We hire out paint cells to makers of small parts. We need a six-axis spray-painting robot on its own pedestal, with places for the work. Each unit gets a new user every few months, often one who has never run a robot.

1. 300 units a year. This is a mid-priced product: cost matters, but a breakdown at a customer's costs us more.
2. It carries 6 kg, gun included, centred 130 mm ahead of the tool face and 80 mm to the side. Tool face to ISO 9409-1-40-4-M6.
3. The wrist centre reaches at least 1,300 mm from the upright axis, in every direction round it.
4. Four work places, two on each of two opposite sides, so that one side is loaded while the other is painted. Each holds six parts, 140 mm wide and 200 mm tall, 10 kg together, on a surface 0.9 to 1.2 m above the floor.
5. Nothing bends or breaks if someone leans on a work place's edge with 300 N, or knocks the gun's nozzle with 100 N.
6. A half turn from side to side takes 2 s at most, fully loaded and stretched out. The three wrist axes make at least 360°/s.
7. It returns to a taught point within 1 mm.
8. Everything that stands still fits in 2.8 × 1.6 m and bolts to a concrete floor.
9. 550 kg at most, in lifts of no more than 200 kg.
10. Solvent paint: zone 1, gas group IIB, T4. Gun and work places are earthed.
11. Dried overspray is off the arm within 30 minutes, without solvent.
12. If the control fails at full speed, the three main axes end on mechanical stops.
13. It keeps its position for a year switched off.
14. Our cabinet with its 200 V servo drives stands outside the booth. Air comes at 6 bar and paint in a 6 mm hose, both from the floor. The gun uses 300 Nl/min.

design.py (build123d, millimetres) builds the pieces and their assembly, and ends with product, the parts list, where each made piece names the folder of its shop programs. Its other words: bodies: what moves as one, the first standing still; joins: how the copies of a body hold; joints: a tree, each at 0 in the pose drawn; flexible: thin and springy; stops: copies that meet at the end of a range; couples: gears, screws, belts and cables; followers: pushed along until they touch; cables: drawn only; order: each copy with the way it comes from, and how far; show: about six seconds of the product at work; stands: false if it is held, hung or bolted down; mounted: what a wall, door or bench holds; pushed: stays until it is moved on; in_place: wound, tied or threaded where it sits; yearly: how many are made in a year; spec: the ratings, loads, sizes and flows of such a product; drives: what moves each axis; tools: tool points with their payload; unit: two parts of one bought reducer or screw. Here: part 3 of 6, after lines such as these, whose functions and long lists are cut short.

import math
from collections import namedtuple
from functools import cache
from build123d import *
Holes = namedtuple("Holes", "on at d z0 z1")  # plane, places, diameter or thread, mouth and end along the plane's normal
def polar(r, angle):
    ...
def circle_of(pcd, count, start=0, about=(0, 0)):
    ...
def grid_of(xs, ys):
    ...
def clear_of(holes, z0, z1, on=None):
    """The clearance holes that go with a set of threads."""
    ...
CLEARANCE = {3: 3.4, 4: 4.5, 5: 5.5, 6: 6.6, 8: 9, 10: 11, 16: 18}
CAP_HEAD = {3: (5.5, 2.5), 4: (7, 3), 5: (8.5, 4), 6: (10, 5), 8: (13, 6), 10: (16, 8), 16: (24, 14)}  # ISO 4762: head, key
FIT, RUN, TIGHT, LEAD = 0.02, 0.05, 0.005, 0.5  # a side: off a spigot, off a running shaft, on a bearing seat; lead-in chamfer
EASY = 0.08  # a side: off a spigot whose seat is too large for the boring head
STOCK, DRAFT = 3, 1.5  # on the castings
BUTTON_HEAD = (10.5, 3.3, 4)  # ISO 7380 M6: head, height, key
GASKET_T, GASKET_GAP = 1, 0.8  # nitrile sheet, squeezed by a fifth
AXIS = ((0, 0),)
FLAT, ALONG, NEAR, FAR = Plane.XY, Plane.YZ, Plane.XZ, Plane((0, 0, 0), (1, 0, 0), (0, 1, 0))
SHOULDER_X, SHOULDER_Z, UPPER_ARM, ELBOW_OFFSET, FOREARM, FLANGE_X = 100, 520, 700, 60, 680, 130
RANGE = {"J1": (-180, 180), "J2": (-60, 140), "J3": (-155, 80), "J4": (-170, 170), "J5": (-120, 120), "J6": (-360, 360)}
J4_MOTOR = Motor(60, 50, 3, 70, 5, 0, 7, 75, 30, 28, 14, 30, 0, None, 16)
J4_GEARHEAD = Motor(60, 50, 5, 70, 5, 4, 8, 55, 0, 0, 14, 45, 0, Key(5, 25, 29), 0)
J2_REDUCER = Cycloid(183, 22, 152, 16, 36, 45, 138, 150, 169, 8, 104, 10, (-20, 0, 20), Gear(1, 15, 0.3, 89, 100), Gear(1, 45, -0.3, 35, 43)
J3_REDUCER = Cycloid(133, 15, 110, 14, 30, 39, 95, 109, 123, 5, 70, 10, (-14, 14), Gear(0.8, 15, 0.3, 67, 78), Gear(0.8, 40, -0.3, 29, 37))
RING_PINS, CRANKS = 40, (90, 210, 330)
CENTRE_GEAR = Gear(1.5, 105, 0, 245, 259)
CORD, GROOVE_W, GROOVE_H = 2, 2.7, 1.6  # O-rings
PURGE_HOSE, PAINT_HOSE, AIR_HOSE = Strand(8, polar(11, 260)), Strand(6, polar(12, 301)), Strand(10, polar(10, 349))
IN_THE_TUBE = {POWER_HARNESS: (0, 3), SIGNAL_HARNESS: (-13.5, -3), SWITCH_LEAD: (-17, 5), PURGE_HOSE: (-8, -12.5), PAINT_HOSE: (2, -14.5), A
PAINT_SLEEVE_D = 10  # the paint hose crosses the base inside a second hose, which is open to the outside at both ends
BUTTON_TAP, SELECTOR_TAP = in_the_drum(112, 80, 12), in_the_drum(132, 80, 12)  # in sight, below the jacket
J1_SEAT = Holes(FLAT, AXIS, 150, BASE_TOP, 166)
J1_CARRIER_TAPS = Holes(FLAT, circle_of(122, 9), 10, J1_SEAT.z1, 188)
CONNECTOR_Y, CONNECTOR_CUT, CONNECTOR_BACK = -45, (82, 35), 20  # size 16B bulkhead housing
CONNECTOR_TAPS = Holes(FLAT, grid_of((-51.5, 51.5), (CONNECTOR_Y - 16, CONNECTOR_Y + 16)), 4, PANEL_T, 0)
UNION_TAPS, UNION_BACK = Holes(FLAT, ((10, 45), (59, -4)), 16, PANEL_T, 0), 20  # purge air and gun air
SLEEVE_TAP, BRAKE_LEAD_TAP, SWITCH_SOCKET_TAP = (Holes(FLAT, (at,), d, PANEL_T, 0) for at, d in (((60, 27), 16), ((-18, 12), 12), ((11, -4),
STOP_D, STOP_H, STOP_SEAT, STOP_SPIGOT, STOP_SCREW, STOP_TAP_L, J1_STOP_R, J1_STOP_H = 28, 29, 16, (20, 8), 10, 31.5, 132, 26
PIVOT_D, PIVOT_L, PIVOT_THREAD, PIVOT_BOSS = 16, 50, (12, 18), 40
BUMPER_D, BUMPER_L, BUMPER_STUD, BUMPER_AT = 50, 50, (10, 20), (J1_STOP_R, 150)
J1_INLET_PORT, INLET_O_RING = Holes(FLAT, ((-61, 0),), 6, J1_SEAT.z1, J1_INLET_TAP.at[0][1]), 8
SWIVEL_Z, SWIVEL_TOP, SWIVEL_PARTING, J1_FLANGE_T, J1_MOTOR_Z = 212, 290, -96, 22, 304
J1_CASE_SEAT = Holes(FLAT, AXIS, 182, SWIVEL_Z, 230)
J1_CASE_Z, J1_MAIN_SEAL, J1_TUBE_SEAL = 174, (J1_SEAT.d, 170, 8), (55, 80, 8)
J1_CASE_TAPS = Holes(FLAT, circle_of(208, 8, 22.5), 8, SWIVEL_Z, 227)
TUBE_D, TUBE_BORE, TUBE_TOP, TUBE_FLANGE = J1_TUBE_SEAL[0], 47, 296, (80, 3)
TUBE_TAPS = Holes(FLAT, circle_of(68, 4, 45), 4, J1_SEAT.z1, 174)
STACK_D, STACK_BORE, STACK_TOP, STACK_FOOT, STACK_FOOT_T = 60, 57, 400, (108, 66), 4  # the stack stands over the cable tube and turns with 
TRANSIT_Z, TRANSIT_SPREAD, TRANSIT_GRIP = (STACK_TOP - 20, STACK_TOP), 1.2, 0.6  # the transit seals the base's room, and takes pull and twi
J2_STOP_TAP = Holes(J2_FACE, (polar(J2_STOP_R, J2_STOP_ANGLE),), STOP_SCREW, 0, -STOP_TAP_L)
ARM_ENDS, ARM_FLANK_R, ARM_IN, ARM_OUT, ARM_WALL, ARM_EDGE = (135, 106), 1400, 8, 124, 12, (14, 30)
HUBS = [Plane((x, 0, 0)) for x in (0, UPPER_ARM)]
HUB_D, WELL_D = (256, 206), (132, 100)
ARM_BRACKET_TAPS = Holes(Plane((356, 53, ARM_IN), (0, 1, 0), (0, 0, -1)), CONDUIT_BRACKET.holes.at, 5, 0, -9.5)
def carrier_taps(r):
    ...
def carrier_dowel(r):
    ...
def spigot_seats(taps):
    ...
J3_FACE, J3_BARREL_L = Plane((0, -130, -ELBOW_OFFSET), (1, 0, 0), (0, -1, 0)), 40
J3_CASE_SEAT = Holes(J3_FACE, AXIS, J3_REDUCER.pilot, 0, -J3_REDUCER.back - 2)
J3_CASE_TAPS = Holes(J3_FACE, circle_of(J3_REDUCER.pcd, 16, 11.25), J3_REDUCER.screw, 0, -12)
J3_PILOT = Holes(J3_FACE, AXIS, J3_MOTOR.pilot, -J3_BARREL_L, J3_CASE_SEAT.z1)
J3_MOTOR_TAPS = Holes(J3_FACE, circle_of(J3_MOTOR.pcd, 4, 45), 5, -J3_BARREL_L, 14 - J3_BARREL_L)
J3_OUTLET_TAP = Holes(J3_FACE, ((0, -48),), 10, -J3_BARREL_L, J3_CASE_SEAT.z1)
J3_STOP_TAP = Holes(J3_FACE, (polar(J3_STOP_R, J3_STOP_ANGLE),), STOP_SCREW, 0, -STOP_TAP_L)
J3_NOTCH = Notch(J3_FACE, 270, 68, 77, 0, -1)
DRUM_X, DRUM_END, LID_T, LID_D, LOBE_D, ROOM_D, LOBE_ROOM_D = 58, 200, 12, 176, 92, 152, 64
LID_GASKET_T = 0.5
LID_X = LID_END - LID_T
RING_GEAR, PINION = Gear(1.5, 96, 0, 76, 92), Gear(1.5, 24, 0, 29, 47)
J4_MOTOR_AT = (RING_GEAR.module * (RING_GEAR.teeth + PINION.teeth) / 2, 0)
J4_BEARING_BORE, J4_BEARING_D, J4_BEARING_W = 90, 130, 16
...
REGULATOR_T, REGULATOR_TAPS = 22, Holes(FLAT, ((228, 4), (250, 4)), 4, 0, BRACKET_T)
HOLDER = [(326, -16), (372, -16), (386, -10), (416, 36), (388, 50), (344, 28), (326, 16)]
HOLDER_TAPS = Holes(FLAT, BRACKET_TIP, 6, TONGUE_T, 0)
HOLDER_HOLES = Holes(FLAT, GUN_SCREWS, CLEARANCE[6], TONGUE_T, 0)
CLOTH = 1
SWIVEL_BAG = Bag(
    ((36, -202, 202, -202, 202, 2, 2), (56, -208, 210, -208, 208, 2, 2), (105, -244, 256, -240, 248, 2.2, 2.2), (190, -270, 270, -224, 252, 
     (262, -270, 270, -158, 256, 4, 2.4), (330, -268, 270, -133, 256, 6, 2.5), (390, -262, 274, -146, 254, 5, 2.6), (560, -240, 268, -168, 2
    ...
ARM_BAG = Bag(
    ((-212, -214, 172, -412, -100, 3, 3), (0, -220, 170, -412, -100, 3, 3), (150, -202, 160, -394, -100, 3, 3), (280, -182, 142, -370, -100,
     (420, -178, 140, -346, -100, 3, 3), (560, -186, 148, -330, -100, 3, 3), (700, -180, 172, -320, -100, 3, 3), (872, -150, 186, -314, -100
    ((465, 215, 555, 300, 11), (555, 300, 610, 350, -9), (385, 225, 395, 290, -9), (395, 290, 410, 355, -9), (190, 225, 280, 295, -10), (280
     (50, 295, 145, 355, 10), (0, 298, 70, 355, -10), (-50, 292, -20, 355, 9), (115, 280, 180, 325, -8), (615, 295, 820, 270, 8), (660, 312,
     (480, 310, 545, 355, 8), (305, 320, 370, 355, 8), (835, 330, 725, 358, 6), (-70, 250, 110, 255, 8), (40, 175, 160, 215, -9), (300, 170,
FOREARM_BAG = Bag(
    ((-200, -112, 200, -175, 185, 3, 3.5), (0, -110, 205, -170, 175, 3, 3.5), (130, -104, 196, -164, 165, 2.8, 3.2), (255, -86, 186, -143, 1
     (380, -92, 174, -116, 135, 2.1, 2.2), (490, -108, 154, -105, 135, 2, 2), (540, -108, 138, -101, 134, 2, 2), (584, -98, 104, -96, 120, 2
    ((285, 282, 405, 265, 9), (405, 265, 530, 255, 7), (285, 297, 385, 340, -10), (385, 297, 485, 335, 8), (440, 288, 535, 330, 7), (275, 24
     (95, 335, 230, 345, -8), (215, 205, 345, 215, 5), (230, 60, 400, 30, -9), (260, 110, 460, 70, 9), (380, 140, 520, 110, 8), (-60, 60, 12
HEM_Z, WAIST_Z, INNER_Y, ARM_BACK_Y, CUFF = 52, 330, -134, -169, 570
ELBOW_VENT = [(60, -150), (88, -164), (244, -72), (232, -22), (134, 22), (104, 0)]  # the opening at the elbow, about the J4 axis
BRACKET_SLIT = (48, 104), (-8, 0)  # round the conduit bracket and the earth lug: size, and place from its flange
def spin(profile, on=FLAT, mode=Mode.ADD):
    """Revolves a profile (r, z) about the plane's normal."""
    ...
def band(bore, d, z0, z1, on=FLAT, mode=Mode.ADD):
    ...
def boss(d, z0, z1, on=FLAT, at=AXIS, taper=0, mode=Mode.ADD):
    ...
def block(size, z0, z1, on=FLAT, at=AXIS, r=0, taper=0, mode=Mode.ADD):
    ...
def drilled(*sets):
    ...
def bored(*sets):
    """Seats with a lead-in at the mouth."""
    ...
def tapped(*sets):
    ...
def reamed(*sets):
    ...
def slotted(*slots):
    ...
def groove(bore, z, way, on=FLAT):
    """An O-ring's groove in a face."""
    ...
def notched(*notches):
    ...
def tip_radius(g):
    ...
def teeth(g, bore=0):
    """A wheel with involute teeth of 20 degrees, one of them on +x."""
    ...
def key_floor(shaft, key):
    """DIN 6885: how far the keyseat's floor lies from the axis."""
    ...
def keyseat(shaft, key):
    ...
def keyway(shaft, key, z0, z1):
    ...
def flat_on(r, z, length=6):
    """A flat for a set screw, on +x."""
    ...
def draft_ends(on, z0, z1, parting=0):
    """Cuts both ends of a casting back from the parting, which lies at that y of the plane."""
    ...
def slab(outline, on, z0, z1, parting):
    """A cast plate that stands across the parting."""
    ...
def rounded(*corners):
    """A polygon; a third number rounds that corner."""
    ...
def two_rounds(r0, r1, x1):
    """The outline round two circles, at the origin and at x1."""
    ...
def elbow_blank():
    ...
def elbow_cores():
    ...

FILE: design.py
def make_elbow_housing():
    with BuildPart() as housing:
        add(elbow_blank())
        add(elbow_cores(), mode=Mode.SUBTRACT)
        split(bisect_by=J3_FACE, keep=Keep.BOTTOM)
        split(bisect_by=ALONG.offset(DRUM_END), keep=Keep.BOTTOM)
        block((200, 400), -J3_BARREL_L, -300, J3_FACE, at=((DRUM_X - 100, 0),), mode=Mode.SUBTRACT)  # faces of the lid and the J3 motor
        bored(J3_CASE_SEAT, J3_PILOT, J4_BEARING_SEAT, spigot_seats(J3_STOP_TAP))
        drilled(J3_OUTLET_TAP, J4_DRAIN_SPOT, J4_DRAIN_TAP, ELBOW_CLAMP_SPOT)
        reamed(LID_DOWELS)
        tapped(J3_CASE_TAPS, J3_MOTOR_TAPS, J3_STOP_TAP, J4_CAP_TAPS, LID_TAPS, ELBOW_CLAMP_TAP)
        notched(J3_NOTCH)
    return housing.part


def lobed(d, lobe):
    """A round about the J4 axis, with a lobe about its motor."""
    with BuildSketch() as outline:
        Circle(d / 2)
        with Locations(J4_MOTOR_AT):
            Circle(lobe / 2)
        fillet(outline.vertices().filter_by(lambda v: abs(v.Y) > 1), 12)
    return outline.sketch


def make_elbow_lid():
    with BuildPart() as lid:
        extrude(FLAT.offset(LID_X) * lobed(LID_D, LOBE_D), LID_T)
        bored(J4_PILOT, SLEEVE_SEAT)
        drilled(LID_HOLES, LID_DOWEL_HOLE, J4_PLUG_TAP, LID_STOP)
        slotted(LID_DOWEL_SLOT)
        tapped(J4_MOTOR_TAPS, JUNCTION_TAPS, SOCKET_TAPS, LID_STAY_TAPS)  # blind, as there is grease behind them
    return lid.part


def make_lid_gasket():
    with BuildPart() as gasket:
        extrude(lobed(LID_D, LOBE_D), LID_GASKET_T)
        extrude(lobed(ROOM_D, LOBE_ROOM_D), LID_GASKET_T, mode=Mode.SUBTRACT)
        drilled(*(h._replace(d=h.d + 0.2, z0=0, z1=LID_GASKET_T) for h in (LID_HOLES, LID_DOWEL_HOLES)))
    return gasket.part


def make_cap_gasket():
    with BuildPart() as gasket:
        band(J4_BEARING_SEAT.d + 1, J4_CAP_D - 2, 0, GASKET_T)
        drilled(J4_CAP_HOLES._replace(z0=0, z1=GASKET_T))
    return gasket.part


def junction_outline(lip=0):
    """The box, or with its lip the foot, which holds the O-ring round the cable sleeve."""
    with BuildSketch() as outline, Locations((JUNCTION_AT[0], JUNCTION_AT[1] - lip / 2)):
        RectangleRounded(JUNCTION[0], JUNCTION[1] + lip, 5)
    return outline.sketch


def make_junction_box():
    with BuildPart() as box:
        extrude(FLAT.offset(JUNCTION_X) * junction_outline(), JUNCTION[2])
        extrude(FLAT.offset(JUNCTION_WAY.z0) * junction_outline(JUNCTION_LIP), JUNCTION_FLOOR)
        block(JUNCTION_ROOM, JUNCTION_X, JUNCTION_WAY.z0, at=(JUNCTION_AT,), r=JUNCTION_CORNER, mode=Mode.SUBTRACT)
        block(ENTRY_WINDOW, 0, -2 * JUNCTION_WALL, HARNESS_ENTRY, r=ENTRY_CORNER, mode=Mode.SUBTRACT)
        groove(JUNCTION_O_RING, LID_X, -1)
        drilled(JUNCTION_WAY, ENTRY_TAPS[0], VALVE_TAPS, BOX_EARTH_TAP, FLOOR_EARTH_TAP, *(clear_of(h, JUNCTION_WAY.z0, LID_X) for h in (JUNCTION_TAPS, SOCKET_TAPS)))
        tapped(JUNCTION_COVER_TAPS)
    return box.part


def make_junction_cover():
    with BuildPart() as cover:
        extrude(FLAT.offset(JUNCTION_COVER_X) * junction_outline(), JUNCTION_COVER_T)
        block(ENTRY_WINDOW, 0, -JUNCTION_COVER_T, LEAD_ENTRY, r=ENTRY_CORNER, mode=Mode.SUBTRACT)
        drilled(clear_of(JUNCTION_COVER_TAPS, JUNCTION_COVER_X, JUNCTION_X), ENTRY_TAPS[1], PURGE_TAP)
    return cover.part


def make_junction_gasket():
    with BuildPart() as gasket:
        extrude(junction_outline(), GASKET_T)
        block(JUNCTION_ROOM, 0, GASKET_T, at=(JUNCTION_AT,), r=JUNCTION_CORNER, mode=Mode.SUBTRACT)
        drilled(clear_of(JUNCTION_COVER_TAPS, 0, GASKET_T))
    return gasket.part


def ring_gear_profile(top):
    seat, seal, floor = J4_BEARING_BORE / 2 + FIT, SLEEVE_SEAL[1] / 2, RING_GEAR.z0 + SLEEVE_SEAL[2]
    return [(seal, RING_GEAR.z0, LEAD), (top, RING_GEAR.z0), (top, RING_GEAR.z1), (seat, RING_GEAR.z1, LEAD), (seat, HUB_X), (seal - 4, HUB_X), (seal - 4, floor), (seal, floor)]


def make_ring_gear():
    with BuildPart() as gear:
        spin(ring_gear_profile(66))
        teeth(RING_GEAR, 130)
        drilled(GEAR_HOLES, GEAR_STOP)
        slotted(GEAR_DOWEL_SLOT)
    return gear.part


def pinion_profile(top):
    return [(J4_GEARHEAD.shaft / 2, PINION_HUB[1], LEAD), (PINION_HUB[0] / 2, PINION_HUB[1], LEAD), (PINION_HUB[0] / 2, PINION.z0), (top, PINION.z0), (top, PINION.z1), (J4_GEARHEAD.shaft / 2, PINION.z1, LEAD)]


def make_pinion():
    with BuildPart() as pinion:
        spin(pinion_profile(15.5))
        teeth(PINION, 30)
        keyway(J4_GEARHEAD.shaft, J4_GEARHEAD.key, 0, PINION.z1)
        drilled(PINION_TAP)
    return pinion.part


def make_forearm_hub():
    with BuildPart() as hub:
        spin(FOREARM_HUB)
        drilled(HUB_HOLES)
        tapped(GEAR_TAPS)
        reamed(GEAR_DOWEL, HUB_DOWEL)
    return hub.part


def make_hub_spacer():
    with BuildPart() as spacer:
        spin(HUB_SPACER)
    return spacer.part


def make_bearing_cap():
    with BuildPart() as cap:
        spin(J4_CAP)
        drilled(J4_CAP_HOLES, J4_CAP_SINKS)
        notched(CAP_NOTCH)
    return cap.part


def make_cable_sleeve():
    with BuildPart() as sleeve:
        spin(CABLE_SLEEVE)
        band(SLEEVE_GROOVE[0], SLEEVE_SEAL[1], SLEEVE_GROOVE[1], sum(SLEEVE_GROOVE[1:]), mode=Mode.SUBTRACT)
    return sleeve.part


def bow(r, wide, first, last, corner=0):
    """A piece of a ring, between two angles from -y."""
    with BuildSketch() as outline:
        with BuildLine():
            inner, outer = (CenterArc((0, 0), r + side * wide / 2, first - 90, last - first) for side in (-1, 1))
            add([inner, outer])
            Line(inner @ 0, outer @ 0)
            Line(inner @ 1, outer @ 1)
        make_face()
        if corner:
            fillet(outline.vertices(), corner)
    return outline.sketch


def pad_pocket():
    return bow(J4_PAD_R, PAD_POCKET[0], -J4_PAD_SPAN[1], J4_PAD_SPAN[1], PAD_POCKET_CORNER)


def make_stop_ring():
    with BuildPart() as ring:
        with BuildSketch():
            Circle(STOP_RING_HUB)
            add(bow(J4_PAD_R, 2 * (STOP_RING_R - J4_PAD_R), -STOP_RING_SPAN, STOP_RING_SPAN, 3))
            with Locations((0, -J4_FINGER[0] / 2)):
                RectangleRounded(*J4_FINGER, 1, 90)
        extrude(amount=STOP_RING_T)
        extrude(pad_pocket(), PAD_POCKET[1], (0, 0, 1), mode=Mode.SUBTRACT)
        bored(STOP_RING_BORE)
    return ring.part


def make_sleeve_bush():
    with BuildPart() as bush:
        spin(SLEEVE_BUSH)
        drilled(BUSH_HOLES)
    return bush.part


@cache
def forearm_blank():
    with BuildPart() as blank:
        r, flange, back = FOREARM_D / 2, FOREARM_FLANGE_D / 2, TUBE_END - TUBE_FLANGE_T
        spin([(0, HUB_END - 7), (r, HUB_END - 7), (r, back - 3.5, 3), (flange, back - 2), (flange, TUBE_END + 7), (0, TUBE_END + 7)])
        draft_ends(FLAT, HUB_END - 6.5, TUBE_END + 6.5)
    return blank.part

@cache
def forearm_core():
    with BuildPart() as core:
        r = FOREARM_D / 2 - FOREARM_WALL
        spin([(0, HUB_END - 41), (21, HUB_END - 40), (21, FOREARM_TAPS.z1 - 2), (r, FOREARM_TAPS.z1 - 1, 5), (r, TUBE_END + 45), (0, TUBE_END + 47)])
    return core.part


def make_forearm_tube():
    with BuildPart() as tube:
        add(forearm_blank())
        add(forearm_core(), mode=Mode.SUBTRACT)
        split(bisect_by=FLAT.offset(FOREARM_SEAT.z0))
        spin([(0, TUBE_END + 3), (WRIST_SEAT.d / 2 - EASY, TUBE_END + 3, LEAD), (WRIST_SEAT.d / 2 - EASY, TUBE_END), (90, TUBE_END), (90, TUBE_END + 10), (0, TUBE_END + 10)], mode=Mode.SUBTRACT)
        bored(FOREARM_SEAT)
        band(FOREARM_NECK, FOREARM_FLANGE_D + 4, FOREARM_HOLES.z1 - 5, FOREARM_HOLES.z1, mode=Mode.SUBTRACT)
        drilled(FOREARM_TAPS, FOREARM_HOLES, *FOREARM_DOWELS)
        notched(FOREARM_NOTCH)
    return tube.part


# ================================================================ wrist
def horn(grow, end):
    """The ball of the tilt housing, drawn out along x into its nose; grown for the room that it needs."""
    r, nose = BALL_R + grow, NOSE_R + grow
    with BuildPart() as body:
        with BuildSketch():
            with BuildLine():
                ball = CenterArc((0, 0), r, 180, -94)
                flank = TangentArc(ball @ 1, (NOSE_X, nose), tangent=ball % 1)
                Polyline(flank @ 1, (end, nose), (end + 1.5, 0), ball @ 0)
            make_face()
        revolve(axis=Axis.X)
    return body.part


def swing_room(grow):
    """What the tilt housing takes at the two ends of its range."""
    for angle, more in zip(RANGE["J5"], (0, 0.1)):
        add(horn(grow + more, 200).rotate(Axis.X, 90 * math.copysign(1, angle)).rotate(Axis.Y, angle), mode=Mode.SUBTRACT)


@cache
def wrist_blank():
    with BuildPart() as blank:
        with BuildSketch():
            with BuildLine():
                cone = ThreePointArc((WRIST_BACK - 5, FOREARM_FLANGE_D / 2), (CONE_X, WRIST_R), (SEAM_X, SEAM_R))
                Polyline(cone @ 1, (SEAM_X + 0.5, SEAM_R - 5), (SEAM_X + 7, SEAM_R - 5), (SEAM_X + 14, SEAM_R - 16), (SEAM_X + 16, 0), (WRIST_BACK - 5, 0), cone @ 0)
            make_face()
        revolve(axis=Axis.X)
        draft_ends(ALONG, WRIST_BACK - 4, 0)
        with BuildSketch(ALONG.offset(SIDE_BACK + 2)):  # the flat of the side arm
            Polygon((WRIST_FLAT + 4, 0), (WRIST_FLAT + 1.5, -100), (100, -100), (100, 100), (WRIST_FLAT + 1.5, 100), align=None)
        extrude(amount=300, mode=Mode.SUBTRACT)
    return blank.part


@cache
def wrist_core():
    with BuildPart() as core:
        with BuildSketch():
            with BuildLine():
                cone = ThreePointArc((BUSH_SEAT.z1, 71), (CONE_X, WRIST_R - WRIST_WALL), (SEAM_X - 20, SEAM_R - WRIST_WALL + 1))
                Polyline(cone @ 1, (SEAM_X - 18, 0), (WRIST_BACK - 41, 0), (WRIST_BACK - 40, 21), (BUSH_SEAT.z1 - 2, 21), cone @ 0)
            make_face()
        revolve(axis=Axis.X)
        split(bisect_by=FAR.offset(SIDE_TAPS.z1 + 1), keep=Keep.BOTTOM)
        swing_room(WRIST_GAP + WRIST_WALL)
        add(slab(rounded((-243, 0), (-242, -33, 6), (-108, -33, 6), (-107, 0), (-108, 33, 6), (-242, 33, 6)), FAR, 25, WRIST_FLAT + 30, 0))  # the motors' way in, and its print
    return core.part


def make_wrist_housing():
    with BuildPart() as housing:
        add(wrist_blank())
        swing_room(WRIST_GAP)  # the two scoops
        add(wrist_core(), mode=Mode.SUBTRACT)
        split(bisect_by=ALONG.offset(WRIST_BACK))
        block((300, 200), WRIST_FLAT, 100, FAR, at=((SIDE_BACK + 149, 0),), mode=Mode.SUBTRACT)
        bored(WRIST_SEAT, BUSH_SEAT)
        drilled(SIDE_TAPS, VALVE_TAP, SWITCH_TAP)
        reamed(SIDE_DOWELS, WRIST_DOWEL)
        tapped(WRIST_TAPS, BUSH_TAPS, WRIST_CLAMP_TAP)
    return housing.part


def side_outline(inset):
    half, back = SIDE_HALF - inset, SIDE_BACK + inset
    with BuildSketch() as outline:
        with BuildLine():
            nose = ThreePointArc((0, -half), (half, 0), (0, half))
            FilletPolyline(nose @ 1, (back, half), (back, -half), nose @ 0, radius=18 - inset)
        make_face()
    return outline.sketch


def side_seal_outline(grow=0):
    length, width, r = SIDE_SEAL
    with BuildSketch() as outline, Locations((SIDE_SEAL_X, 0)):
        RectangleRounded(length + 2 * grow, width + 2 * grow, r + grow)
    return outline.sketch


def make_side_arm():
    with BuildPart() as arm:
        extrude(FLAT.offset(WRIST_FLAT) * side_outline(0), SIDE_RIM - WRIST_FLAT)
        extrude(FLAT.offset(SIDE_FLOOR) * side_outline(SIDE_RIM_W), SIDE_RIM, mode=Mode.SUBTRACT)
        for x, *size in MOTOR_WINDOWS:
            block(size, WRIST_FLAT, SIDE_FLOOR, at=((x, 0),), r=WINDOW_R, mode=Mode.SUBTRACT)
        drilled(J5_PILOT, J5_CASE_HOLES, SIDE_HOLES, SIDE_DOWEL_HOLE, PLATE_TAPS)
        slotted(SIDE_DOWEL_SLOT)
        tapped(SIDE_COVER_TAPS)
        with BuildSketch(FLAT.offset(WRIST_FLAT)):
            add(side_seal_outline(GROOVE_W / 2))
            add(side_seal_outline(-GROOVE_W / 2), mode=Mode.SUBTRACT)
        extrude(amount=GROOVE_H, mode=Mode.SUBTRACT)
        notched(SIDE_NOTCH)
    return arm.part


def make_belt_cover_gasket():
    with BuildPart() as gasket:
        extrude(side_outline(0), GASKET_T)
        extrude(side_outline(SIDE_RIM_W), GASKET_T, mode=Mode.SUBTRACT)
        drilled(clear_of(SIDE_COVER_TAPS, 0, GASKET_T))
    return gasket.part


@cache
def belt_cover_core():
    with BuildPart() as core:
        mouth = FLAT.offset(SIDE_RIM - 2) * side_outline(SIDE_RIM_W)
        extrude(mouth, COVER_TOP - COVER_WALL - SIDE_RIM + 2, taper=10)
        fillet(core.edges().group_by(Axis.Z)[-1], 4)
        boss(COVER_BOSS_D, COVER_TOP, SIDE_RIM - 2, at=SIDE_COVER_TAPS.at, taper=DRAFT, mode=Mode.SUBTRACT)
        extrude(mouth, 20, (0, 0, -1), taper=5)  # print
    return core.part


@cache
def belt_cover_blank():
    with BuildPart() as blank:
        extrude(FLAT.offset(SIDE_RIM - 2) * side_outline(0), COVER_TOP - SIDE_RIM + 2, taper=2)
        fillet(blank.edges().group_by(Axis.Z)[-1], 15)
    return blank.part


def make_belt_cover():
    with BuildPart() as cover:
        add(belt_cover_blank())
        add(belt_cover_core(), mode=Mode.SUBTRACT)
        split(bisect_by=FLAT.offset(SIDE_RIM))
        drilled(SIDE_COVER_HOLES, SIDE_COVER_SINKS)
        block((56, 18), SIDE_RIM, SIDE_RIM + 6.5, at=((COVER_GATE[0], COVER_GATE[1] + 9),), r=8, mode=Mode.SUBTRACT)  # where the gate is milled off
    return cover.part


def motor_taps(m):
    return Holes(FLAT, circle_of(m.pcd, m.count, 45), m.screw, MOTOR_PLATE_T, 0)


def make_motor_plate(m, size, slots):  # its slots set the belt's tension
    with BuildPart() as plate:
        with BuildSketch():
            RectangleRounded(*size, 4)
            Circle(m.pilot / 2 + 0.15, mode=Mode.SUBTRACT)
            with Locations(*slots):
                SlotCenterToCenter(BELT_TRAVEL, CLEARANCE[4], mode=Mode.SUBTRACT)
        extrude(amount=MOTOR_PLATE_T)
        drilled(motor_taps(m))
    return plate.part


@cache
def tilt_blank():
    with BuildPart() as blank:
        add(horn(0, NOSE_X + 5))
        draft_ends(ALONG, -2 * BALL_R, NOSE_X + 3.5)
        with BuildSketch(ALONG):
            Polygon((TILT_FLAT + 4, 0), (TILT_FLAT + 1.5, -100), (100, -100), (100, 100), (TILT_FLAT + 1.5, 100), align=None)
        extrude(amount=120, both=True, mode=Mode.SUBTRACT)
    return blank.part


@cache
def tilt_core():
    with BuildPart() as core:
        spin([(0, -48), (22, -47), (38, -30), (42, -6), (27, 10), (27, 27), (37, 28), (37, 80), (0, 81)], FAR)
        spin([(0, 20), (20, 21), (24, 45), (0, 45)], ALONG, Mode.SUBTRACT)  # boss of the J6 bearings
        spin([(0, 0), (12, 0), (12, 69), (21, 70), (21, 125), (0, 126)], ALONG)
    return core.part


def make_tilt_housing():
    with BuildPart() as housing:
        add(tilt_blank())
        add(tilt_core(), mode=Mode.SUBTRACT)
        split(bisect_by=ALONG.offset(NOSE_X), keep=Keep.BOTTOM)
        split(bisect_by=FAR.offset(TILT_FLAT), keep=Keep.BOTTOM)
        bored(J5_SEAT, J6_SEAT, J6_BEARING_SEAT)
        drilled(BEVEL_WAY, WRIST_PLUG_TAP, WRIST_PLUG_SPOT, WRIST_OUTLET_TAP, WRIST_OUTLET_SPOT)
        notched(TILT_NOTCH)
        tapped(J5_OUTPUT_TAPS, RETAINER_TAPS, J6_CASE_TAPS, NOSE_TAPS)
    return housing.part


def make_cross_shaft():
    with BuildPart() as shaft:
        spin(CROSS_SHAFT)
        for r, z in CROSS_FLATS:
            flat_on(r, z)
    return shaft.part


def make_j6_shaft():
    with BuildPart() as shaft:
        spin(J6_SHAFT)
        flat_on(*CROSS_FLATS[0])
        keyseat(SHAFT_END, J6_KEY)
        band(CIRCLIP_GROOVE[0], 2 * SHAFT_END, *CIRCLIP_GROOVE[1:], mode=Mode.SUBTRACT)
    return shaft.part


def make_bearing_retainer():
    with BuildPart() as retainer:
        band(RETAINER_BORE, RETAINER_D, 0, RETAINER_T)
        drilled(clear_of(RETAINER_TAPS, RETAINER_T, 0, FLAT))
    return retainer.part


def make_nose_ring():
    with BuildPart() as ring:
        spin(NOSE_RING)
        for z0, z1 in NOSE_GROOVES:
            band(2 * NOSE_GROOVE_R, 120, z0, z1, mode=Mode.SUBTRACT)
        drilled(NOSE_HOLES, NOSE_SINKS)
        notched(NOSE_NOTCH)
    return ring.part


def make_tool_flange():
    with BuildPart() as flange:
        spin(TOOL_FLANGE)
        drilled(FLANGE_HOLES, FLANGE_SINKS, TOOL_TAPS)
        slotted(FLANGE_DOWEL_SLOT)
        notched(FLANGE_NOTCH)
        reamed(TOOL_DOWEL)
    return flange.part


# ================================================================ tool
def make_tool_adapter():
    with BuildPart() as adapter:
        spin(ADAPTER)
        block((30, 60), ADAPTER_END, TONGUE_END, at=grid_of((-15 - TONGUE_T / 2, 15 + TONGUE_T / 2), (0,)), mode=Mode.SUBTRACT)
        drilled(ADAPTER_HOLES, ADAPTER_SINKS, TONGUE_TAPS, TOOL_CLAMP_SPOT)
        reamed(ADAPTER_DOWEL)
        tapped(TOOL_CLAMP_TAP)
    return adapter.part


def make_tool_bracket():
    with BuildPart() as bracket:
        block((BRACKET_X[1] - BRACKET_X[0], BRACKET_W), 0, BRACKET_T, at=((sum(BRACKET_X) / 2, 0),), r=3)
        drilled(BRACKET_HOLES, REGULATOR_TAPS)
    return bracket.part


def make_gun_holder():
    with BuildPart() as holder:
        extrude(rounded(*((*corner, 4) for corner in HOLDER)), TONGUE_T)
        drilled(HOLDER_TAPS, HOLDER_HOLES)
    return holder.part


# ================================================================ jacket
def row_at(rows, z):
    """The row at station z, on curves through the given rows that never overshoot them."""
    k = max(0, min(sum(r[0] <= z for r in rows) - 1, len(rows) - 2))
    rate = lambda j, i: (rows[j + 1][i] - rows[j][i]) / (rows[j + 1][0] - rows[j][0])
    mean = lambda p, q: 2 * p * q / (p + q) if p * q > 0 else 0
    h = rows[k + 1][0] - rows[k][0]
    t = (z - rows[k][0]) / h
    return [(1 + 2 * t) * (1 - t) ** 2 * rows[k][i] + t * t * (3 - 2 * t) * rows[k + 1][i]
            + t * (1 - t) * h * ((1 - t) * mean(rate(max(k - 1, 0), i), rate(k, i)) - t * mean(rate(k, i), rate(min(k + 1, len(rows) - 2), i))) for i in range(1, 7)]


@cache
def bag_body(bag, inset=0):
    """The body that a part of the jacket encloses, lofted along z through its rows, with its folds."""
    step, around, fold_w = 14, 90, 17
    a, b = bag.rows[0][0] + bag.domes[0], bag.rows[-1][0] - bag.domes[1]
    dome = lambda depth: [depth * math.sin(math.radians(84 * (k + 1) / n)) for n in [round(1.6 * depth / step)] for k in range(n)]
    count = round((b - a) / step)
    stations = [a - d for d in dome(bag.domes[0])[::-1]] + [a + (b - a) * k / count for k in range(count + 1)] + [b + d for d in dome(bag.domes[1])]
    angles = [92 + 360 * j / around for j in range(around)]
    per_degree = math.radians(max(r[2] - r[1] + r[4] - r[3] for r in bag.rows) / 4.4)

    def smooth(z, angle):
        x0, x1, y0, y1, near, far = row_at(bag.rows, z)
        size = math.sqrt(1 - (max(a - z, 0) / (bag.domes[0] or 1)) ** 2 - (max(z - b, 0) / (bag.domes[1] or 1)) ** 2)
        c, s = polar(1, angle)
        n = near if s < 0 else far
        r = (abs(c) ** n + abs(s) ** n) ** (-1 / n)
        return Vector((x0 + x1 + (x1 - x0) * r * c * size) / 2, (y0 + y1 + (y1 - y0) * r * s * math.sqrt(size)) / 2, z)

    def folds(z, angle):
        total = 0
        for z0, a0, z1, a1, high in bag.folds:
            du, dv = (z1 - z0) / 2, (a1 - a0) / 2 * per_degree
            u, v, half = z - (z0 + z1) / 2, ((angle - (a0 + a1) / 2 + 180) % 360 - 180) * per_degree, math.hypot(du, dv)
            total += high * math.exp(-((u * du + v * dv) / half / (half + 20)) ** 4 - ((u * dv - v * du) / half / fold_w) ** 2)
        return total

    def lifted(grid, by):
        return [[p + (ring[(j + 1) % around] - ring[j - 1]).cross(grid[min(k + 1, len(grid) - 1)][j] - grid[max(k - 1, 0)][j]).normalized() * by(stations[k], angles[j])
                 for j, p in enumerate(ring)] for k, ring in enumerate(grid)]

    grid = lifted(lifted([[smooth(z, angle) for angle in angles] for z in stations], folds), lambda z, angle: -inset)
    for k in (0, -1):
        level = sum(p.Z for p in grid[k]) / around
        grid[k] = [Vector(p.X, p.Y, level) for p in grid[k]]
    closed = lambda ring: Wire([Edge.make_spline(ring, periodic=True, parameters=list(range(around + 1)))])
    beside = lambda k, t: [closed([q + (r - p) * t / 2 + (p + r - 2 * q) * t * t / 2 for p, q, r in zip(*grid[k - 1:k + 2])])] if 0 < k < len(grid) - 1 else []
    rings = [closed(ring) for ring in grid]
    cuts = [round(k * (len(rings) - 1) / n) for n in [len(rings) // 11] for k in range(n + 1)]
    strips = [Shell.make_loft([rings[j], *beside(j, 0.15), *rings[j + 1:k], *beside(k, -0.15), rings[k]]).face() for j, k in zip(cuts, cuts[1:])]  # a ring to each side keeps their joints smooth
    return Solid(Shell([Face(rings[0]), *strips, Face(rings[-1])]))


def trimmed(bag, inset, seams):
    """The bag's body on the side of each seam plane that its normal points to."""
    body = bag_body(bag, inset)
    for seam in seams:
        body = body.split(seam)
    return body


def faces_on(body, seam):
    return [f for f in body.faces().filter_by(GeomType.PLANE) if abs(seam.to_local_coords(f.center()).Z) < 0.001]


def panel(bag, seams):
    """The cloth of a bag between its seams and hems."""
    outer, inner = (trimmed(bag, inset, seams) for inset in (0, CLOTH))
    cut = [f for body in (outer, inner) for seam in seams for f in faces_on(body, seam)]
    edges = [e for seam in seams for f in faces_on(outer, seam) for e in f.cut(*faces_on(inner, seam)).faces()]
    return Solid(Shell([f for body in (outer, inner) for f in body.faces() if f not in cut] + edges))


def up_to(z):
    return Plane((0, 0, z), z_dir=(0, 0, -1))


SKIRT = SWIVEL_BAG, (FLAT.offset(HEM_Z), up_to(WAIST_Z))
HOOD = SWIVEL_BAG, (FLAT.offset(WAIST_Z), FAR.offset(INNER_Y))
ARM_SLEEVE = ARM_BAG, (NEAR.offset(-ARM_BACK_Y),)
NEAR_SLEEVE = FOREARM_BAG, (NEAR, up_to(CUFF), FAR.offset(INNER_Y))
FAR_SLEEVE = FOREARM_BAG, (FAR, up_to(CUFF))


def make_jacket_panel(bag, seams, *ways):
    with BuildPart() as cloth:
        add(panel(bag, seams), clean=False)
        drilled(*ways)
    return cloth.part


def gusset_outline(bag, seams, x_dir):
    """The opening that the last seam leaves, seen from the near side."""
    return Plane(seams[-1].origin, x_dir, (0, -1, 0)).to_local_coords(max(faces_on(trimmed(bag, 0, seams), seams[-1]), key=lambda f: f.area))


def joint_openings(hub, reducer, stop):
    """What a gusset leaves open round a reducer and its stop block."""
    drilled(Holes(hub, AXIS, reducer.flange, 0, CLOTH), Holes(hub, stop.at, STOP_D + 1, 0, CLOTH))


def make_shoulder_gusset():  # a draw cord ties it round the J2 reducer
    with BuildPart() as gusset:
        extrude(gusset_outline(*HOOD, (1, 0, 0)), CLOTH, (0, 0, 1))
        joint_openings(Plane((SHOULDER_X, SHOULDER_Z, 0)), J2_REDUCER, J2_STOP_TAP)
    return gusset.part


def make_arm_gusset():  # draw cords tie it round the two hubs
    with BuildPart() as gusset:
        extrude(gusset_outline(*ARM_SLEEVE, (0, 0, 1)), CLOTH, (0, 0, 1))
        drilled(*(Holes(hub, AXIS, d, 0, CLOTH) for hub, d in zip(HUBS, HUB_D)))
        block(BRACKET_SLIT[0], 0, ARM_IN, ARM_BRACKET_TAPS.on, BRACKET_SLIT[1:], r=6, mode=Mode.SUBTRACT)
    return gusset.part


def make_elbow_gusset():  # a draw cord ties it round the J3 reducer
    with BuildPart() as gusset:
        extrude(gusset_outline(*NEAR_SLEEVE, (0, 0, 1)), CLOTH, (0, 0, 1))
        extrude(rounded(*((*corner, 4) for corner in ELBOW_VENT)), CLOTH, mode=Mode.SUBTRACT)
        joint_openings(Plane((0, -ELBOW_OFFSET, 0)), J3_REDUCER, J3_STOP_TAP)
    return gusset.part


# ================================================================ bought parts
def key_socket(af, z0, z1):
    with BuildSketch(FLAT.offset(z0)) as hexagon:
        RegularPolygon(af / 2, 6, major_radius=False)
    extrude(hexagon.sketch, z1 - z0, mode=Mode.SUBTRACT)


@cache
def make_cap_screw(d, length):
    head, key = CAP_HEAD[d]
    with BuildPart() as screw:
        spin([(0, -length), (d / 2, -length, min(0.12 * d, 0.6)), (d / 2, 0), (head / 2, 0), (head / 2, d, d / 10), (0, d)])
        key_socket(key, 0.45 * d, d)
    return screw.part


@cache
def make_button_screw(d, length):
    head, high, key = BUTTON_HEAD
    with BuildPart() as screw:
        with BuildSketch(Plane.XZ):
            with BuildLine():
                dome = RadiusArc((head / 2, 0.4), (0.65 * key, high), -0.6 * head)
                Polyline(dome @ 1, (0, high), (0, -length), (d / 2, -length), (d / 2, 0), (head / 2, 0), dome @ 0)
            make_face()
        revolve(axis=Axis.Z)
        key_socket(key, 1, high)
    return screw.part


@cache
def make_set_screw(d, length):
    with BuildPart() as screw:
        spin([(0, -length), (d / 2, -length, 0.12 * d), (d / 2, 0), (0, 0)])
        key_socket(d / 2, -0.39 * length, 0)
    return screw.part


def make_shoulder_screw():
    (d, length), r = PIVOT_THREAD, PIVOT_D / 2 - FIT
    with BuildPart() as screw:
        spin([(0, -length), (d / 2, -length, 0.6), (d / 2, 0), (r, 0), (r, PIVOT_L), (12, PIVOT_L), (12, PIVOT_L + 11, 1), (0, PIVOT_L + 11)])
        key_socket(8, PIVOT_L + 5, PIVOT_L + 11)
    return screw.part


@cache
def make_bumper():
    (d, length), r = BUMPER_STUD, BUMPER_D / 2
    with BuildPart() as bumper:
        spin([(0, -length), (d / 2, -length, 0.6), (d / 2, 0), (r, 0), (r, BUMPER_L, 1), (0, BUMPER_L)])
    return bumper.part


@cache
def make_stop_pad():  # a straight strip, as it lies bent in its pocket
    with BuildPart() as pad:
        extrude(bow(J4_PAD_R, J4_PAD[0], *J4_PAD_SPAN), J4_PAD[1], (0, 0, 1))
    return pad.part


@cache
def make_grease_plug(d):
    with BuildPart() as plug:
        spin([(0, -8), (d / 2, -8, 0.6), (d / 2, 0), (d / 2 + 2, 0), (d / 2 + 2, 3, 0.4), (0, 3)])
        key_socket(d / 2, -1, 3)
    return plug.part


def make_lifting_eye():
    with BuildPart() as eye:
        spin([(0, -17), (5, -17, 0.6), (5, 0), (12.5, 0), (12.5, 4), (6, 9), (0, 9)])
        with Locations(NEAR.shift_origin((0, 0, 24))):
            Torus(17.5, 5)
    return eye.part


@cache
def make_dowel(d, length):
    with BuildPart() as dowel:
        spin([(0, 0), (d / 2, 0, d / 10), (d / 2, length, d / 10), (0, length)])
    return dowel.part


@cache
def make_plain_ring(bore, d, high):
    with BuildPart() as ring:
        band(bore, d, 0, high)
    return ring.part


def make_circlip(bore, wide, thick, lug):
    with BuildPart() as clip:
        band(bore, bore + 2 * wide, 0, thick)
        boss(lug, 0, thick, at=grid_of((-(bore + lug) / 2 - 0.1,), (-0.65 * lug, 0.65 * lug)))
        block((4 * lug, 0.4 * lug), 0, thick, at=((-bore / 2 - lug, 0),), mode=Mode.SUBTRACT)
    return clip.part


def make_key(shaft, key):
    with BuildPart() as feather:
        with BuildSketch(ALONG.offset(key_floor(shaft, key))):
            with Locations((0, key.z)):
                SlotOverall(key.length, key.w, rotation=90)
        extrude(amount=key.w)
    return feather.part


def make_o_ring(bore):
    with BuildPart() as ring:
        Torus((bore + CORD) / 2, CORD / 2)
    return ring.part


def make_side_seal():
    path = side_seal_outline().wire()
    with BuildPart() as seal:
        with BuildSketch(Plane(path @ 0, z_dir=path % 0)):
            Circle(CORD / 2)
        sweep(path=path)
    return seal.part


def make_oil_seal(shaft, bore, wide):
    r0, r1 = shaft / 2, bore / 2
    with BuildPart() as seal:
        spin([(r1, 0, 0.4), (r1, wide), (r0 + 0.6, wide), (r0 + 1, 0.5 * wide), (r0, 0.3 * wide), (r0, 0.2 * wide), (r0 + 1, 0.5), (r0 + 2.3, 0.5), (r0 + 2.3, wide - 2), (r1 - 1.5, wide - 2), (r1 - 1.5, 0)])
    return seal.part


def make_slim_seal(shaft, bore, wide):
    r0, r1 = shaft / 2, bore / 2
    with BuildPart() as seal:
        spin([(r1, 0, 0.2), (r1, wide), (r0 + 0.5, wide), (r0, 0.8), (r0, 0.3), (r0 + 0.6, 0.3), (r0 + 1, wide - 0.8), (r1 - 0.6, wide - 0.8), (r1 - 0.6, 0)])
    return seal.part


def make_bearing_ring(bore, outside, wide, inner):
    """One ring of a bearing; the rolling elements are drawn as a rib of the inner ring."""
    gap = 0 if inner else RUN
    r, rib = bore / 2 + 0.13 * (outside - bore) + gap, 0.03 * (outside - bore)
    back = (bore if inner else outside) / 2
    with BuildPart() as ring:
        spin([(back, 0, 0.3), (r, 0), (r, wide / 3 - gap), (r + rib, wide / 3 - gap), (r + rib, 2 * wide / 3 + gap), (r, 2 * wide / 3 + gap), (r, wide), (back, wide, 0.3)])
    return ring.part


def motor_frame(m, z0, z1, across):
    with BuildSketch(FLAT.offset(z0)) as frame:
        Rectangle(m.side, m.side)
        Rectangle(across, across, rotation=45, mode=Mode.INTERSECT)
    extrude(frame.sketch, z1 - z0)


def motor_waist(m):
    return m.pcd - CAP_HEAD[m.screw][0] - 3


def motor_front(m):
    motor_frame(m, -m.flange, 0, m.pcd + 2.2 * m.screw if m.count else motor_waist(m))
    motor_frame(m, -m.stator, -m.flange, motor_waist(m))
    spin([(0, 0), (m.pilot / 2 - FIT, 0), (m.pilot / 2 - FIT, m.pilot_h, LEAD), (0, m.pilot_h)])
    if m.count:
        drilled(clear_of(motor_taps(m), -m.flange, 0))
    if m.key:
        groove(m.pilot + 2, 0, -1)


def sockets(m):
    """The power socket and the encoder socket: their threads."""
    return Holes(FAR, ((0, m.stator - 1.2 * m.plug),), m.plug, m.side / 2 + 10, m.side / 2 + 3), Holes(FAR, ((0, m.stator + m.brake + m.encoder / 2),), 12, 0.36 * m.side + 10, 0.36 * m.side + 3)


def back_sockets(m):
    """The floors of a wrist motor's two sockets, which pass its window with it."""
    return [Plane((x, 0, -m.stator - m.brake - m.encoder - 6), (1, 0, 0), (0, -1, 0)) for x in (7.5, -5.5)]


def socket(thread):
    block((thread.d + 5, thread.d + 5), thread.z1 - 6, thread.z1, thread.on, thread.at, r=2)
    boss(thread.d, thread.z1, thread.z0, thread.on, thread.at)


def rotor_profile(m, gap=0):
    tail, core, back = m.shaft / 4 + gap, 0.25 * m.side + 10 * gap, -m.stator - m.brake - m.encoder / 2 - 10 * gap
    return [(0, back), (tail, back), (tail, 8 - m.stator - gap), (core, 8 - m.stator - gap), (core, gap - m.flange - 6), (m.shaft / 2 + gap - 0.01, gap - m.flange - 6),
            (m.shaft / 2 + gap - 0.01, m.shaft_l, LEAD), (0, m.shaft_l)]


def shaft_tap(m):
    return Holes(FLAT, AXIS, m.tap, m.shaft_l, m.shaft_l - 17)


@cache
def make_motor_stator(m):
    with BuildPart() as stator:
        motor_front(m)
        if m.plug:
            socket(sockets(m)[0])
        spin(rotor_profile(m, RUN), mode=Mode.SUBTRACT)
    return stator.part


@cache
def make_motor_rotor(m):
    with BuildPart() as rotor:
        spin(rotor_profile(m))
        if m.key:
            keyseat(m.shaft, m.key)
            drilled(shaft_tap(m))
        elif m.count:
            flat_on(m.shaft / 2, m.shaft_l / 2 + 2, m.shaft_l - 3)
    return rotor.part


@cache
def make_motor_brake(m):
    with BuildPart() as brake:
        spin([(m.shaft / 4 + RUN, -m.stator), (0.45 * m.side, -m.stator, LEAD), (0.45 * m.side, -m.stator - m.brake, 2), (m.shaft / 4 + RUN, -m.stator - m.brake)])
    return brake.part


@cache
def make_motor_encoder(m, *plugs):
    top = -m.stator - m.brake
    with BuildPart() as encoder:
        spin([(0, top), (0.36 * m.side, top), (0.36 * m.side, top - m.encoder, 1), (0, top - m.encoder)])
        if m.plug:
            socket(sockets(m)[1])
        else:
            block((28, 2 * SOCKET_DEPTH), top - m.encoder, top - m.encoder - 12, r=1)
            for name, on in zip(plugs, back_sockets(m)):
                plug_body(WRIST_PLUGS[name], on, Mode.SUBTRACT)
        spin(rotor_profile(m, RUN), mode=Mode.SUBTRACT)
    return encoder.part


@cache
def make_angle_plug(d):
    """A keyed round plug; its cable leaves toward +x."""
    with BuildPart() as plug:
        spin([(d / 2, 0), (d / 2 + 2, 0), (d / 2 + 2, d + 13, 1.5), (0, d + 13), (0, 7.5), (d / 2, 7.5)])
        boss(d - 2, 0, d + 8, ALONG, ((0, d / 2 + 10),))
    return plug.part


def gearhead_carrier(gap=0):
    shaft = J4_GEARHEAD.shaft / 2 + gap - 0.01
    return [(0, -24 - gap), (22 + gap, -24 - gap), (22 + gap, gap - 8), (shaft, gap - 8), (shaft, J4_GEARHEAD.shaft_l, LEAD), (0, J4_GEARHEAD.shaft_l)]

def make_gearhead_case():
    with BuildPart() as case:
        motor_front(J4_GEARHEAD)
        spin(gearhead_carrier(RUN), mode=Mode.SUBTRACT)
        boss(J4_MOTOR.shaft + 2 * RUN, -J4_GEARHEAD.stator, -20, mode=Mode.SUBTRACT)
        boss(J4_MOTOR.pilot, -J4_GEARHEAD.stator, J4_MOTOR.pilot_h + 1 - J4_GEARHEAD.stator, mode=Mode.SUBTRACT)
    return case.part


def make_gearhead_output():
    with BuildPart() as output:
        spin(gearhead_carrier())
        keyseat(J4_GEARHEAD.shaft, J4_GEARHEAD.key)
    return output.part


def j1_carrier_profile(gap=0):
    r, z = J1_SEAT.d / 2 - FIT + gap, J1_SEAT.z1
    return [(TUBE_D / 2, z, LEAD), (r - 0.7, z), (r, z + 2), (r, 190 - gap), (82 + gap, 190 - gap), (82 + gap, 214 + gap), (r, 214 + gap), (r, 238), (33 + RUN, 238), (33 + RUN, 224), (TUBE_D / 2, 224)]


def make_j1_case():
    with BuildPart() as case:
        r, under = J1_CASE_SEAT.d / 2 - FIT, SWIVEL_Z - J1_FLANGE_T
        seal, floor = J1_MAIN_SEAL[1] / 2, J1_CASE_Z + J1_MAIN_SEAL[2]
        spin([(50, floor), (seal, floor), (seal, J1_CASE_Z, LEAD), (r, J1_CASE_Z, 1), (r, under), (111, under, 1), (111, SWIVEL_Z), (r, SWIVEL_Z), (r, J1_CASE_SEAT.z1 - 2, 1), (50, J1_CASE_SEAT.z1 - 2)])
        spin(j1_carrier_profile(RUN), mode=Mode.SUBTRACT)
        groove(186, SWIVEL_Z, -1)
        drilled(clear_of(J1_CASE_TAPS, under, SWIVEL_Z))
    return case.part


def make_j1_carrier():
    with BuildPart() as carrier:
        spin(j1_carrier_profile())
        (x, _), level = J1_INLET_PORT.at[0], J1_CASE_Z + J1_MAIN_SEAL[2] + 4  # the grease way opens between the seal and the lower main bearing
        drilled(J1_CARRIER_TAPS, TUBE_TAPS, J1_INLET_PORT._replace(z1=level + 4), Holes(ALONG, ((0, level),), 5, x, -J1_SEAT.d / 2))
        groove(INLET_O_RING, J1_SEAT.z1, 1, Plane((x, 0, 0)))
    return carrier.part


def make_centre_gear():
    with BuildPart() as gear:
        spin([(29, 224.1), (33, 224.1, LEAD), (33, 239), (45, 239), (45, CENTRE_GEAR.z1), (37, CENTRE_GEAR.z1), (37, 266), (35, 266), (35, 275.5, LEAD), (29, 275.5)])
        teeth(CENTRE_GEAR, 80)
    return gear.part


def carrier_profile(r, gap=0):
    rim, rib = r.carrier / 2 - FIT + gap, r.carrier / 2 + 3 + gap
    discs = crank_places(r)[0][1] + 8 + gap  # the two cycloid discs are drawn as a web of the case
    return [(20, -r.back), (rim, -r.back), (rim, -gap), (rib, -gap), (rib, 7 + gap), (discs, 7 + gap), (discs, 13 - gap), (rib, 13 - gap), (rib, r.flange_t + gap), (rim, r.flange_t + gap),
            (rim, r.face, LEAD), (11, r.face), (11, 10), (20, 10)]


def crank_profile(r, gap=0):
    return [(0, 12 - gap), (7 + gap, 12 - gap), (7 + gap, 20 + gap), (5 + gap, 20 + gap), (5 + gap, r.planet.z1), (0, r.planet.z1)]


def crank_places(r):
    return [polar(r.sun.module * (r.sun.teeth + r.planet.teeth) / 2, angle) for angle in CRANKS]


def make_reducer_case(r, taps):
    with BuildPart() as case:
        pilot, nose = r.pilot / 2 - FIT, r.seal / 2 + 2
        spin([(25, -r.back), (pilot, -r.back, 1), (pilot, 0), (r.flange / 2, 0), (r.flange / 2, r.flange_t, LEAD), (nose, r.flange_t), (nose, r.front), (r.seal / 2, r.front, LEAD), (r.seal / 2, r.front - 7), (25, r.front - 7)])
        spin(carrier_profile(r, RUN), mode=Mode.SUBTRACT)
        groove(r.pilot + 1, 0, 1)
        drilled(clear_of(taps, 0, r.flange_t, FLAT))
    return case.part


def make_reducer_carrier(r):
    with BuildPart() as carrier:
        spin(carrier_profile(r))
        boss(2 * tip_radius(r.planet) + 1.5, r.planet.z0 - 1, r.face, at=crank_places(r), mode=Mode.SUBTRACT)
        for place in crank_places(r):
            spin(crank_profile(r, RUN), Plane((*place, 0)), Mode.SUBTRACT)
        groove(r.carrier - 9, r.face, -1)
        drilled(carrier_taps(r), carrier_dowel(r))
    return carrier.part


@cache
def make_reducer_crank(r):
    with BuildPart() as crank:
        spin(crank_profile(r))
        teeth(r.planet, 8)
    return crank.part


def j5_generator_profile(gap=0):
    return [(8.5 - gap, 35 - gap), (17 + gap, 35 - gap), (17 + gap, 40 + gap), (12.49 + gap, 40 + gap), (12.49 + gap, 71, 0.3), (GENERATOR_SEAT / 2, 71, 0.3), (GENERATOR_SEAT / 2, CROSS_BEARINGS[1]),
            (8.5 - gap, CROSS_BEARINGS[1])]


def j5_output_profile(gap=0):
    y = J5_SEAT.z1
    return [(9.5 - TIGHT, y, 0.3), (J5_SEAT.d / 2 - FIT, y, LEAD), (J5_SEAT.d / 2 - FIT, J5_FLANGE_Y), (21 + gap, J5_FLANGE_Y), (21 + gap, 35 - gap), (23 + gap, 35 - gap), (23 + gap, 38 + gap), (21 + gap, 38 + gap),
            (21 + gap, 43 + gap), (10, 43 + gap), (10, 34), (CROSS_SEAL[1] / 2, 34), (CROSS_SEAL[1] / 2, y + 5, LEAD), (9.5 - TIGHT, y + 5)]


def make_j5_flexspline():
    with BuildPart() as output:
        spin(j5_output_profile())
        spin(j5_generator_profile(RUN), mode=Mode.SUBTRACT)
        drilled(clear_of(J5_OUTPUT_TAPS, J5_SEAT.z1, J5_FLANGE_Y, FLAT))
    return output.part


def make_j5_circular_spline():
    with BuildPart() as case:
        pilot = J5_PILOT.d / 2 - FIT
        spin([(12.55, J5_FLANGE_Y + 0.3), (J5_SEAL[0] / 2, J5_FLANGE_Y + 0.3), (J5_SEAL[0] / 2, WRIST_FLAT, LEAD), (pilot, WRIST_FLAT), (pilot, WRIST_FLAT + 4, LEAD), (12.55, WRIST_FLAT + 4)])
        spin(j5_output_profile(RUN), mode=Mode.SUBTRACT)
        drilled(J5_CASE_TAPS)
    return case.part


def make_j5_wave_generator():
    with BuildPart() as generator:
        spin(j5_generator_profile())
        flat_on(12.5, J5_PULLEYS[1].screw_z)
    return generator.part


def j6_output_profile(gap=0):
    return [(20, 88), (22 + gap, 88), (22 + gap, 100 - gap), (26 + gap, 100 - gap), (26 + gap, 105 + gap), (22 + gap, 105 + gap), (22 + gap, 109), (31, 109), (31, J6_FACE_X, LEAD), (10, J6_FACE_X),
            (10, 115), (0, 115), (0, 106), (20, 106)]


def make_j6_circular_spline():
    with BuildPart() as case:
        pilot, flange = J6_SEAT.d / 2 - FIT, NOSE_RING[0][0] - FIT
        spin([(20, 84), (pilot, 84, LEAD), (pilot, NOSE_X), (flange, NOSE_X), (flange, J6_FLANGE_X, LEAD), (31, J6_FLANGE_X), (31, 108.5), (21, 108.5), (21, 87.5), (20, 87.5)])
        spin(j6_output_profile(RUN), mode=Mode.SUBTRACT)
        band(41, 44 + 2 * RUN, 87.5, 89, mode=Mode.SUBTRACT)
        groove(J6_SEAT.d + 2, NOSE_X, 1)
        drilled(clear_of(J6_CASE_TAPS, NOSE_X, J6_FLANGE_X, FLAT))
    return case.part


def make_j6_flexspline():
    with BuildPart() as output:
        spin(j6_output_profile())
        drilled(J6_OUTPUT_TAPS, OUTPUT_DOWEL)
    return output.part


def make_j6_wave_generator():
    with BuildPart() as generator:
        spin([(SHAFT_END / 2, 78, LEAD), (9, 78), (9, 90), (20 - RUN, 90), (20 - RUN, 97), (9, 97), (9, 101), (SHAFT_END / 2, 101)])
        keyway(SHAFT_END, J6_KEY, 78, 101)
    return generator.part


def pulley_radius(count):
    return count * BELT_PITCH / math.tau - 0.38


def pulley_tap(p):
    return Holes(ALONG, ((0, p.screw_z),), 3, (p.hub / 2 or pulley_radius(p.teeth)), p.bore / 2 - 1)


def make_pulley(p):
    r, (z0, z1) = pulley_radius(p.teeth), p.belt
    with BuildPart() as pulley:
        with BuildSketch(FLAT.offset(z0 - PULLEY_RIM)):
            Circle(r)
            with PolarLocations(r - 0.3, p.teeth):
                Circle(0.95, mode=Mode.SUBTRACT)
        extrude(amount=z1 - z0 + 2 * PULLEY_RIM)
        for z in (z0 - PULLEY_RIM, z1 + PULLEY_RIM - 1) if p.flanged else ():
            boss(2 * r + 4, z, z + 1)
        if p.hub:
            boss(p.hub, p.screw_z - 2.25, z0 - 1)
        boss(p.bore, 0, 100, mode=Mode.SUBTRACT)
        drilled(pulley_tap(p))
    return pulley.part


def make_belt(pulleys, x):  # its teeth are left off
    (r1, r0), (z0, z1) = (pulley_radius(p.teeth) + 0.02 for p in pulleys), pulleys[0].belt
    with BuildPart() as belt:
        extrude(FLAT.offset(z0).rotated((0, 0, 180)) * two_rounds(r0 + 1.3, r1 + 1.3, -x), z1 - z0, (0, 0, 1))
        extrude(FLAT.offset(z0).rotated((0, 0, 180)) * two_rounds(r0, r1, -x), z1 - z0, (0, 0, 1), mode=Mode.SUBTRACT)
    return belt.part


@cache
def make_mitre_gear():
    """The apex of its cone lies at the origin, a tooth on +x."""
    m, r = BEVEL_MODULE, BEVEL_MODULE * BEVEL_TEETH / 2
    slant = math.sqrt(0.5)
    toe = 1 - BEVEL_FACE * slant / r
    flank = [(-1.4 * m, 1.0 * m), (-0.6 * m, 0.9 * m), (0, 0.74 * m), (0.5 * m, 0.55 * m), (m, 0.31 * m)]  # height over the pitch cone, half thickness
    heel = [Vector(r + h * slant, side * half, r - h * slant) for side in (1, -1) for h, half in flank[::side]]
    root = Vector(r - 1.25 * m * slant, r + 1.25 * m * slant)
    with BuildPart() as gear:
        spin([(SHAFT_END / 2, root.Y * toe + 1), (root.X * toe - 1, root.Y * toe + 1), (root.X * toe, root.Y * toe), (root.X, root.Y), (9.5, root.X + root.Y - 9.5), (9.5, BEVEL_BACK), (SHAFT_END / 2, BEVEL_BACK)])
        with PolarLocations(0, BEVEL_TEETH):
            add(Solid.make_loft([Wire.make_polygon([p * size for p in heel]) for size in (0.995, toe + 0.005)], ruled=True))
        drilled(BEVEL_TAP)
    return gear.part


def make_connector():
    with BuildPart() as connector:
        at = ((0, CONNECTOR_Y),)
        block((113, 43), 0, 4, at=at, r=4)
        block((93, 43), 4, 28, at=at, r=4)
        block((80, 33), -CONNECTOR_BACK, 0, at=at, r=2)
        block((84, 35), 28, 18, at=at, r=2, mode=Mode.SUBTRACT)
        boss(2.4, 18, 10, at=grid_of(range(-33, 34, 6), range(CONNECTOR_Y - 12, CONNECTOR_Y + 13, 6)), mode=Mode.SUBTRACT)
        block((10, 49), 12, 34, at=grid_of((-32, 32), (CONNECTOR_Y,)), r=2)  # locking levers
        block((84, 35), 40, 18, at=at, r=2, mode=Mode.SUBTRACT)
        drilled(clear_of(CONNECTOR_TAPS, 0, 4))
    return connector.part


def threaded_tail(d):
    """The part of a switch or union that lies in and behind its wall."""
    return [(d / 2 - 1, -UNION_BACK), (d / 2 - 1, -12), (d / 2, -12, LEAD), (d / 2, 0)]


def make_brake_button():  # its plunger lies sunk in its guard, and is drawn as one with its body
    with BuildPart() as button:
        spin([(0, -UNION_BACK), *threaded_tail(BUTTON_TAP.d), (12, 0), (12, 16, 1), (9.5, 16), (9.5, 4), (7, 4), (7, 9, 1), (0, 9)])
    return button.part


def make_brake_selector():  # drawn with its key out
    with BuildPart() as selector:
        spin([(0, -UNION_BACK), *threaded_tail(SELECTOR_TAP.d), (14, 0), (14, 3, 1), (7, 3), (7, 12, 1), (0, 12)])
        block((2, 8), 4, 12, mode=Mode.SUBTRACT)
        boss(1.5, 2.5, 3, at=circle_of(21, 7, 90), mode=Mode.SUBTRACT)  # off, and the six axes
    return selector.part


@cache
def make_bulkhead_union(hose, thread):
    with BuildPart() as union:
        spin([(hose / 2 - 1, -UNION_BACK), *threaded_tail(thread), (thread / 2 + 2, 0), (thread / 2 + 2, 4, 1), (hose / 2 + 2.5, 4), (hose / 2 + 2.5, 12, 1), (hose / 2, 12), (hose / 2, 0), (hose / 2 - 1, 0)])
    return union.part


def make_purge_reducer():  # its valve and spring are left out
    r = AIR_HOSE.d / 2
    with BuildPart() as reducer:
        spin([(r - 1, -UNION_BACK), *threaded_tail(UNION_TAPS.d), (16, 0), (16, 44, 2), (r + 2.5, 44), (r + 2.5, 52, 1), (r, 52), (r, 40), (r - 1, 40)])
    return reducer.part


def make_gland(bore, thread):
    with BuildPart() as gland:
        spin([(bore / 2, -8), (thread / 2, -8, LEAD), (thread / 2, 0), (thread / 2 + 2.5, 0), (thread / 2 + 2.5, 18, 3), (bore / 2, 18)])
    return gland.part


def in_the_transit(strand):
    return tuple(TRANSIT_SPREAD * v for v in IN_THE_TUBE[strand])


def make_cable_transit():
    with BuildPart() as transit:
        boss(STACK_BORE + TRANSIT_GRIP, *TRANSIT_Z)
        for s in IN_THE_TUBE:
            boss(PAINT_SLEEVE_D if s == PAINT_HOSE else s.d, *TRANSIT_Z, at=(in_the_transit(s),), mode=Mode.SUBTRACT)
    return transit.part


def make_purge_valve():  # its poppet and spark arrester are left out
    with BuildPart() as valve:
        spin([(4, -10), (6, -10, LEAD), (6, 0), (9, 0), (9, 12, 2), (4, 12)])
    return valve.part


def switch_socket(plug):
    return Holes(FLAT, AXIS, SWITCH_PLUGS[plug], -SWITCH_TAIL, -SWITCH_TAIL - SWITCH_THREAD_L)


def switch_body(high, plug):
    r, h = SWITCH_TAP.d / 2, switch_socket(plug)
    spin([(0, h.z1), (h.d / 2, h.z1, LEAD), (h.d / 2, h.z0), (r - 0.7, h.z0), (r - 0.7, -12), (r, -12, LEAD), (r, 0), (10, 0), (10, high, 1), (0, high)])


def make_pressure_switch():
    with BuildPart() as switch:
        switch_body(20, "Pressure switch plug")
        drilled(Holes(ALONG, ((0, -18),), 2, -6, 6))
    return switch.part


def flow_outlet():
    return Holes(FLAT, AXIS, VALVE_TAP.d, FLOW_SWITCH_H, FLOW_SWITCH_H - 11)


def make_flow_switch():  # all air that leaves by the purge valve passes its bore; its vane is left out
    with BuildPart() as switch:
        switch_body(FLOW_SWITCH_H, "Flow switch plug")
        drilled(flow_outlet(), Holes(FLAT, AXIS, 8, FLOW_SWITCH_H, -22), Holes(ALONG, ((0, -18),), 6, -6, 6))
    return switch.part


def make_switch_plug(d):
    with BuildPart() as plug:
        spin([(d / 2, 0, LEAD), (d / 2 + 1.5, 0), (d / 2 + 1.5, SWITCH_PLUG_L, 1), (0, SWITCH_PLUG_L), (0, SWITCH_THREAD_L + 0.5), (d / 2, SWITCH_THREAD_L + 0.5)])
    return plug.part


def make_switch_socket():
    with BuildPart() as receptacle:
        spin([(0, -UNION_BACK), *threaded_tail(SWITCH_SOCKET_TAP.d), (8.5, 0), (8.5, 4, 1), (6, 4), (6, 14, LEAD), (4.2, 14), (4.2, 5), (0, 5)])
        block((1.5, 1.5), 5, 13, at=((3.7, 0),))  # key
    return receptacle.part
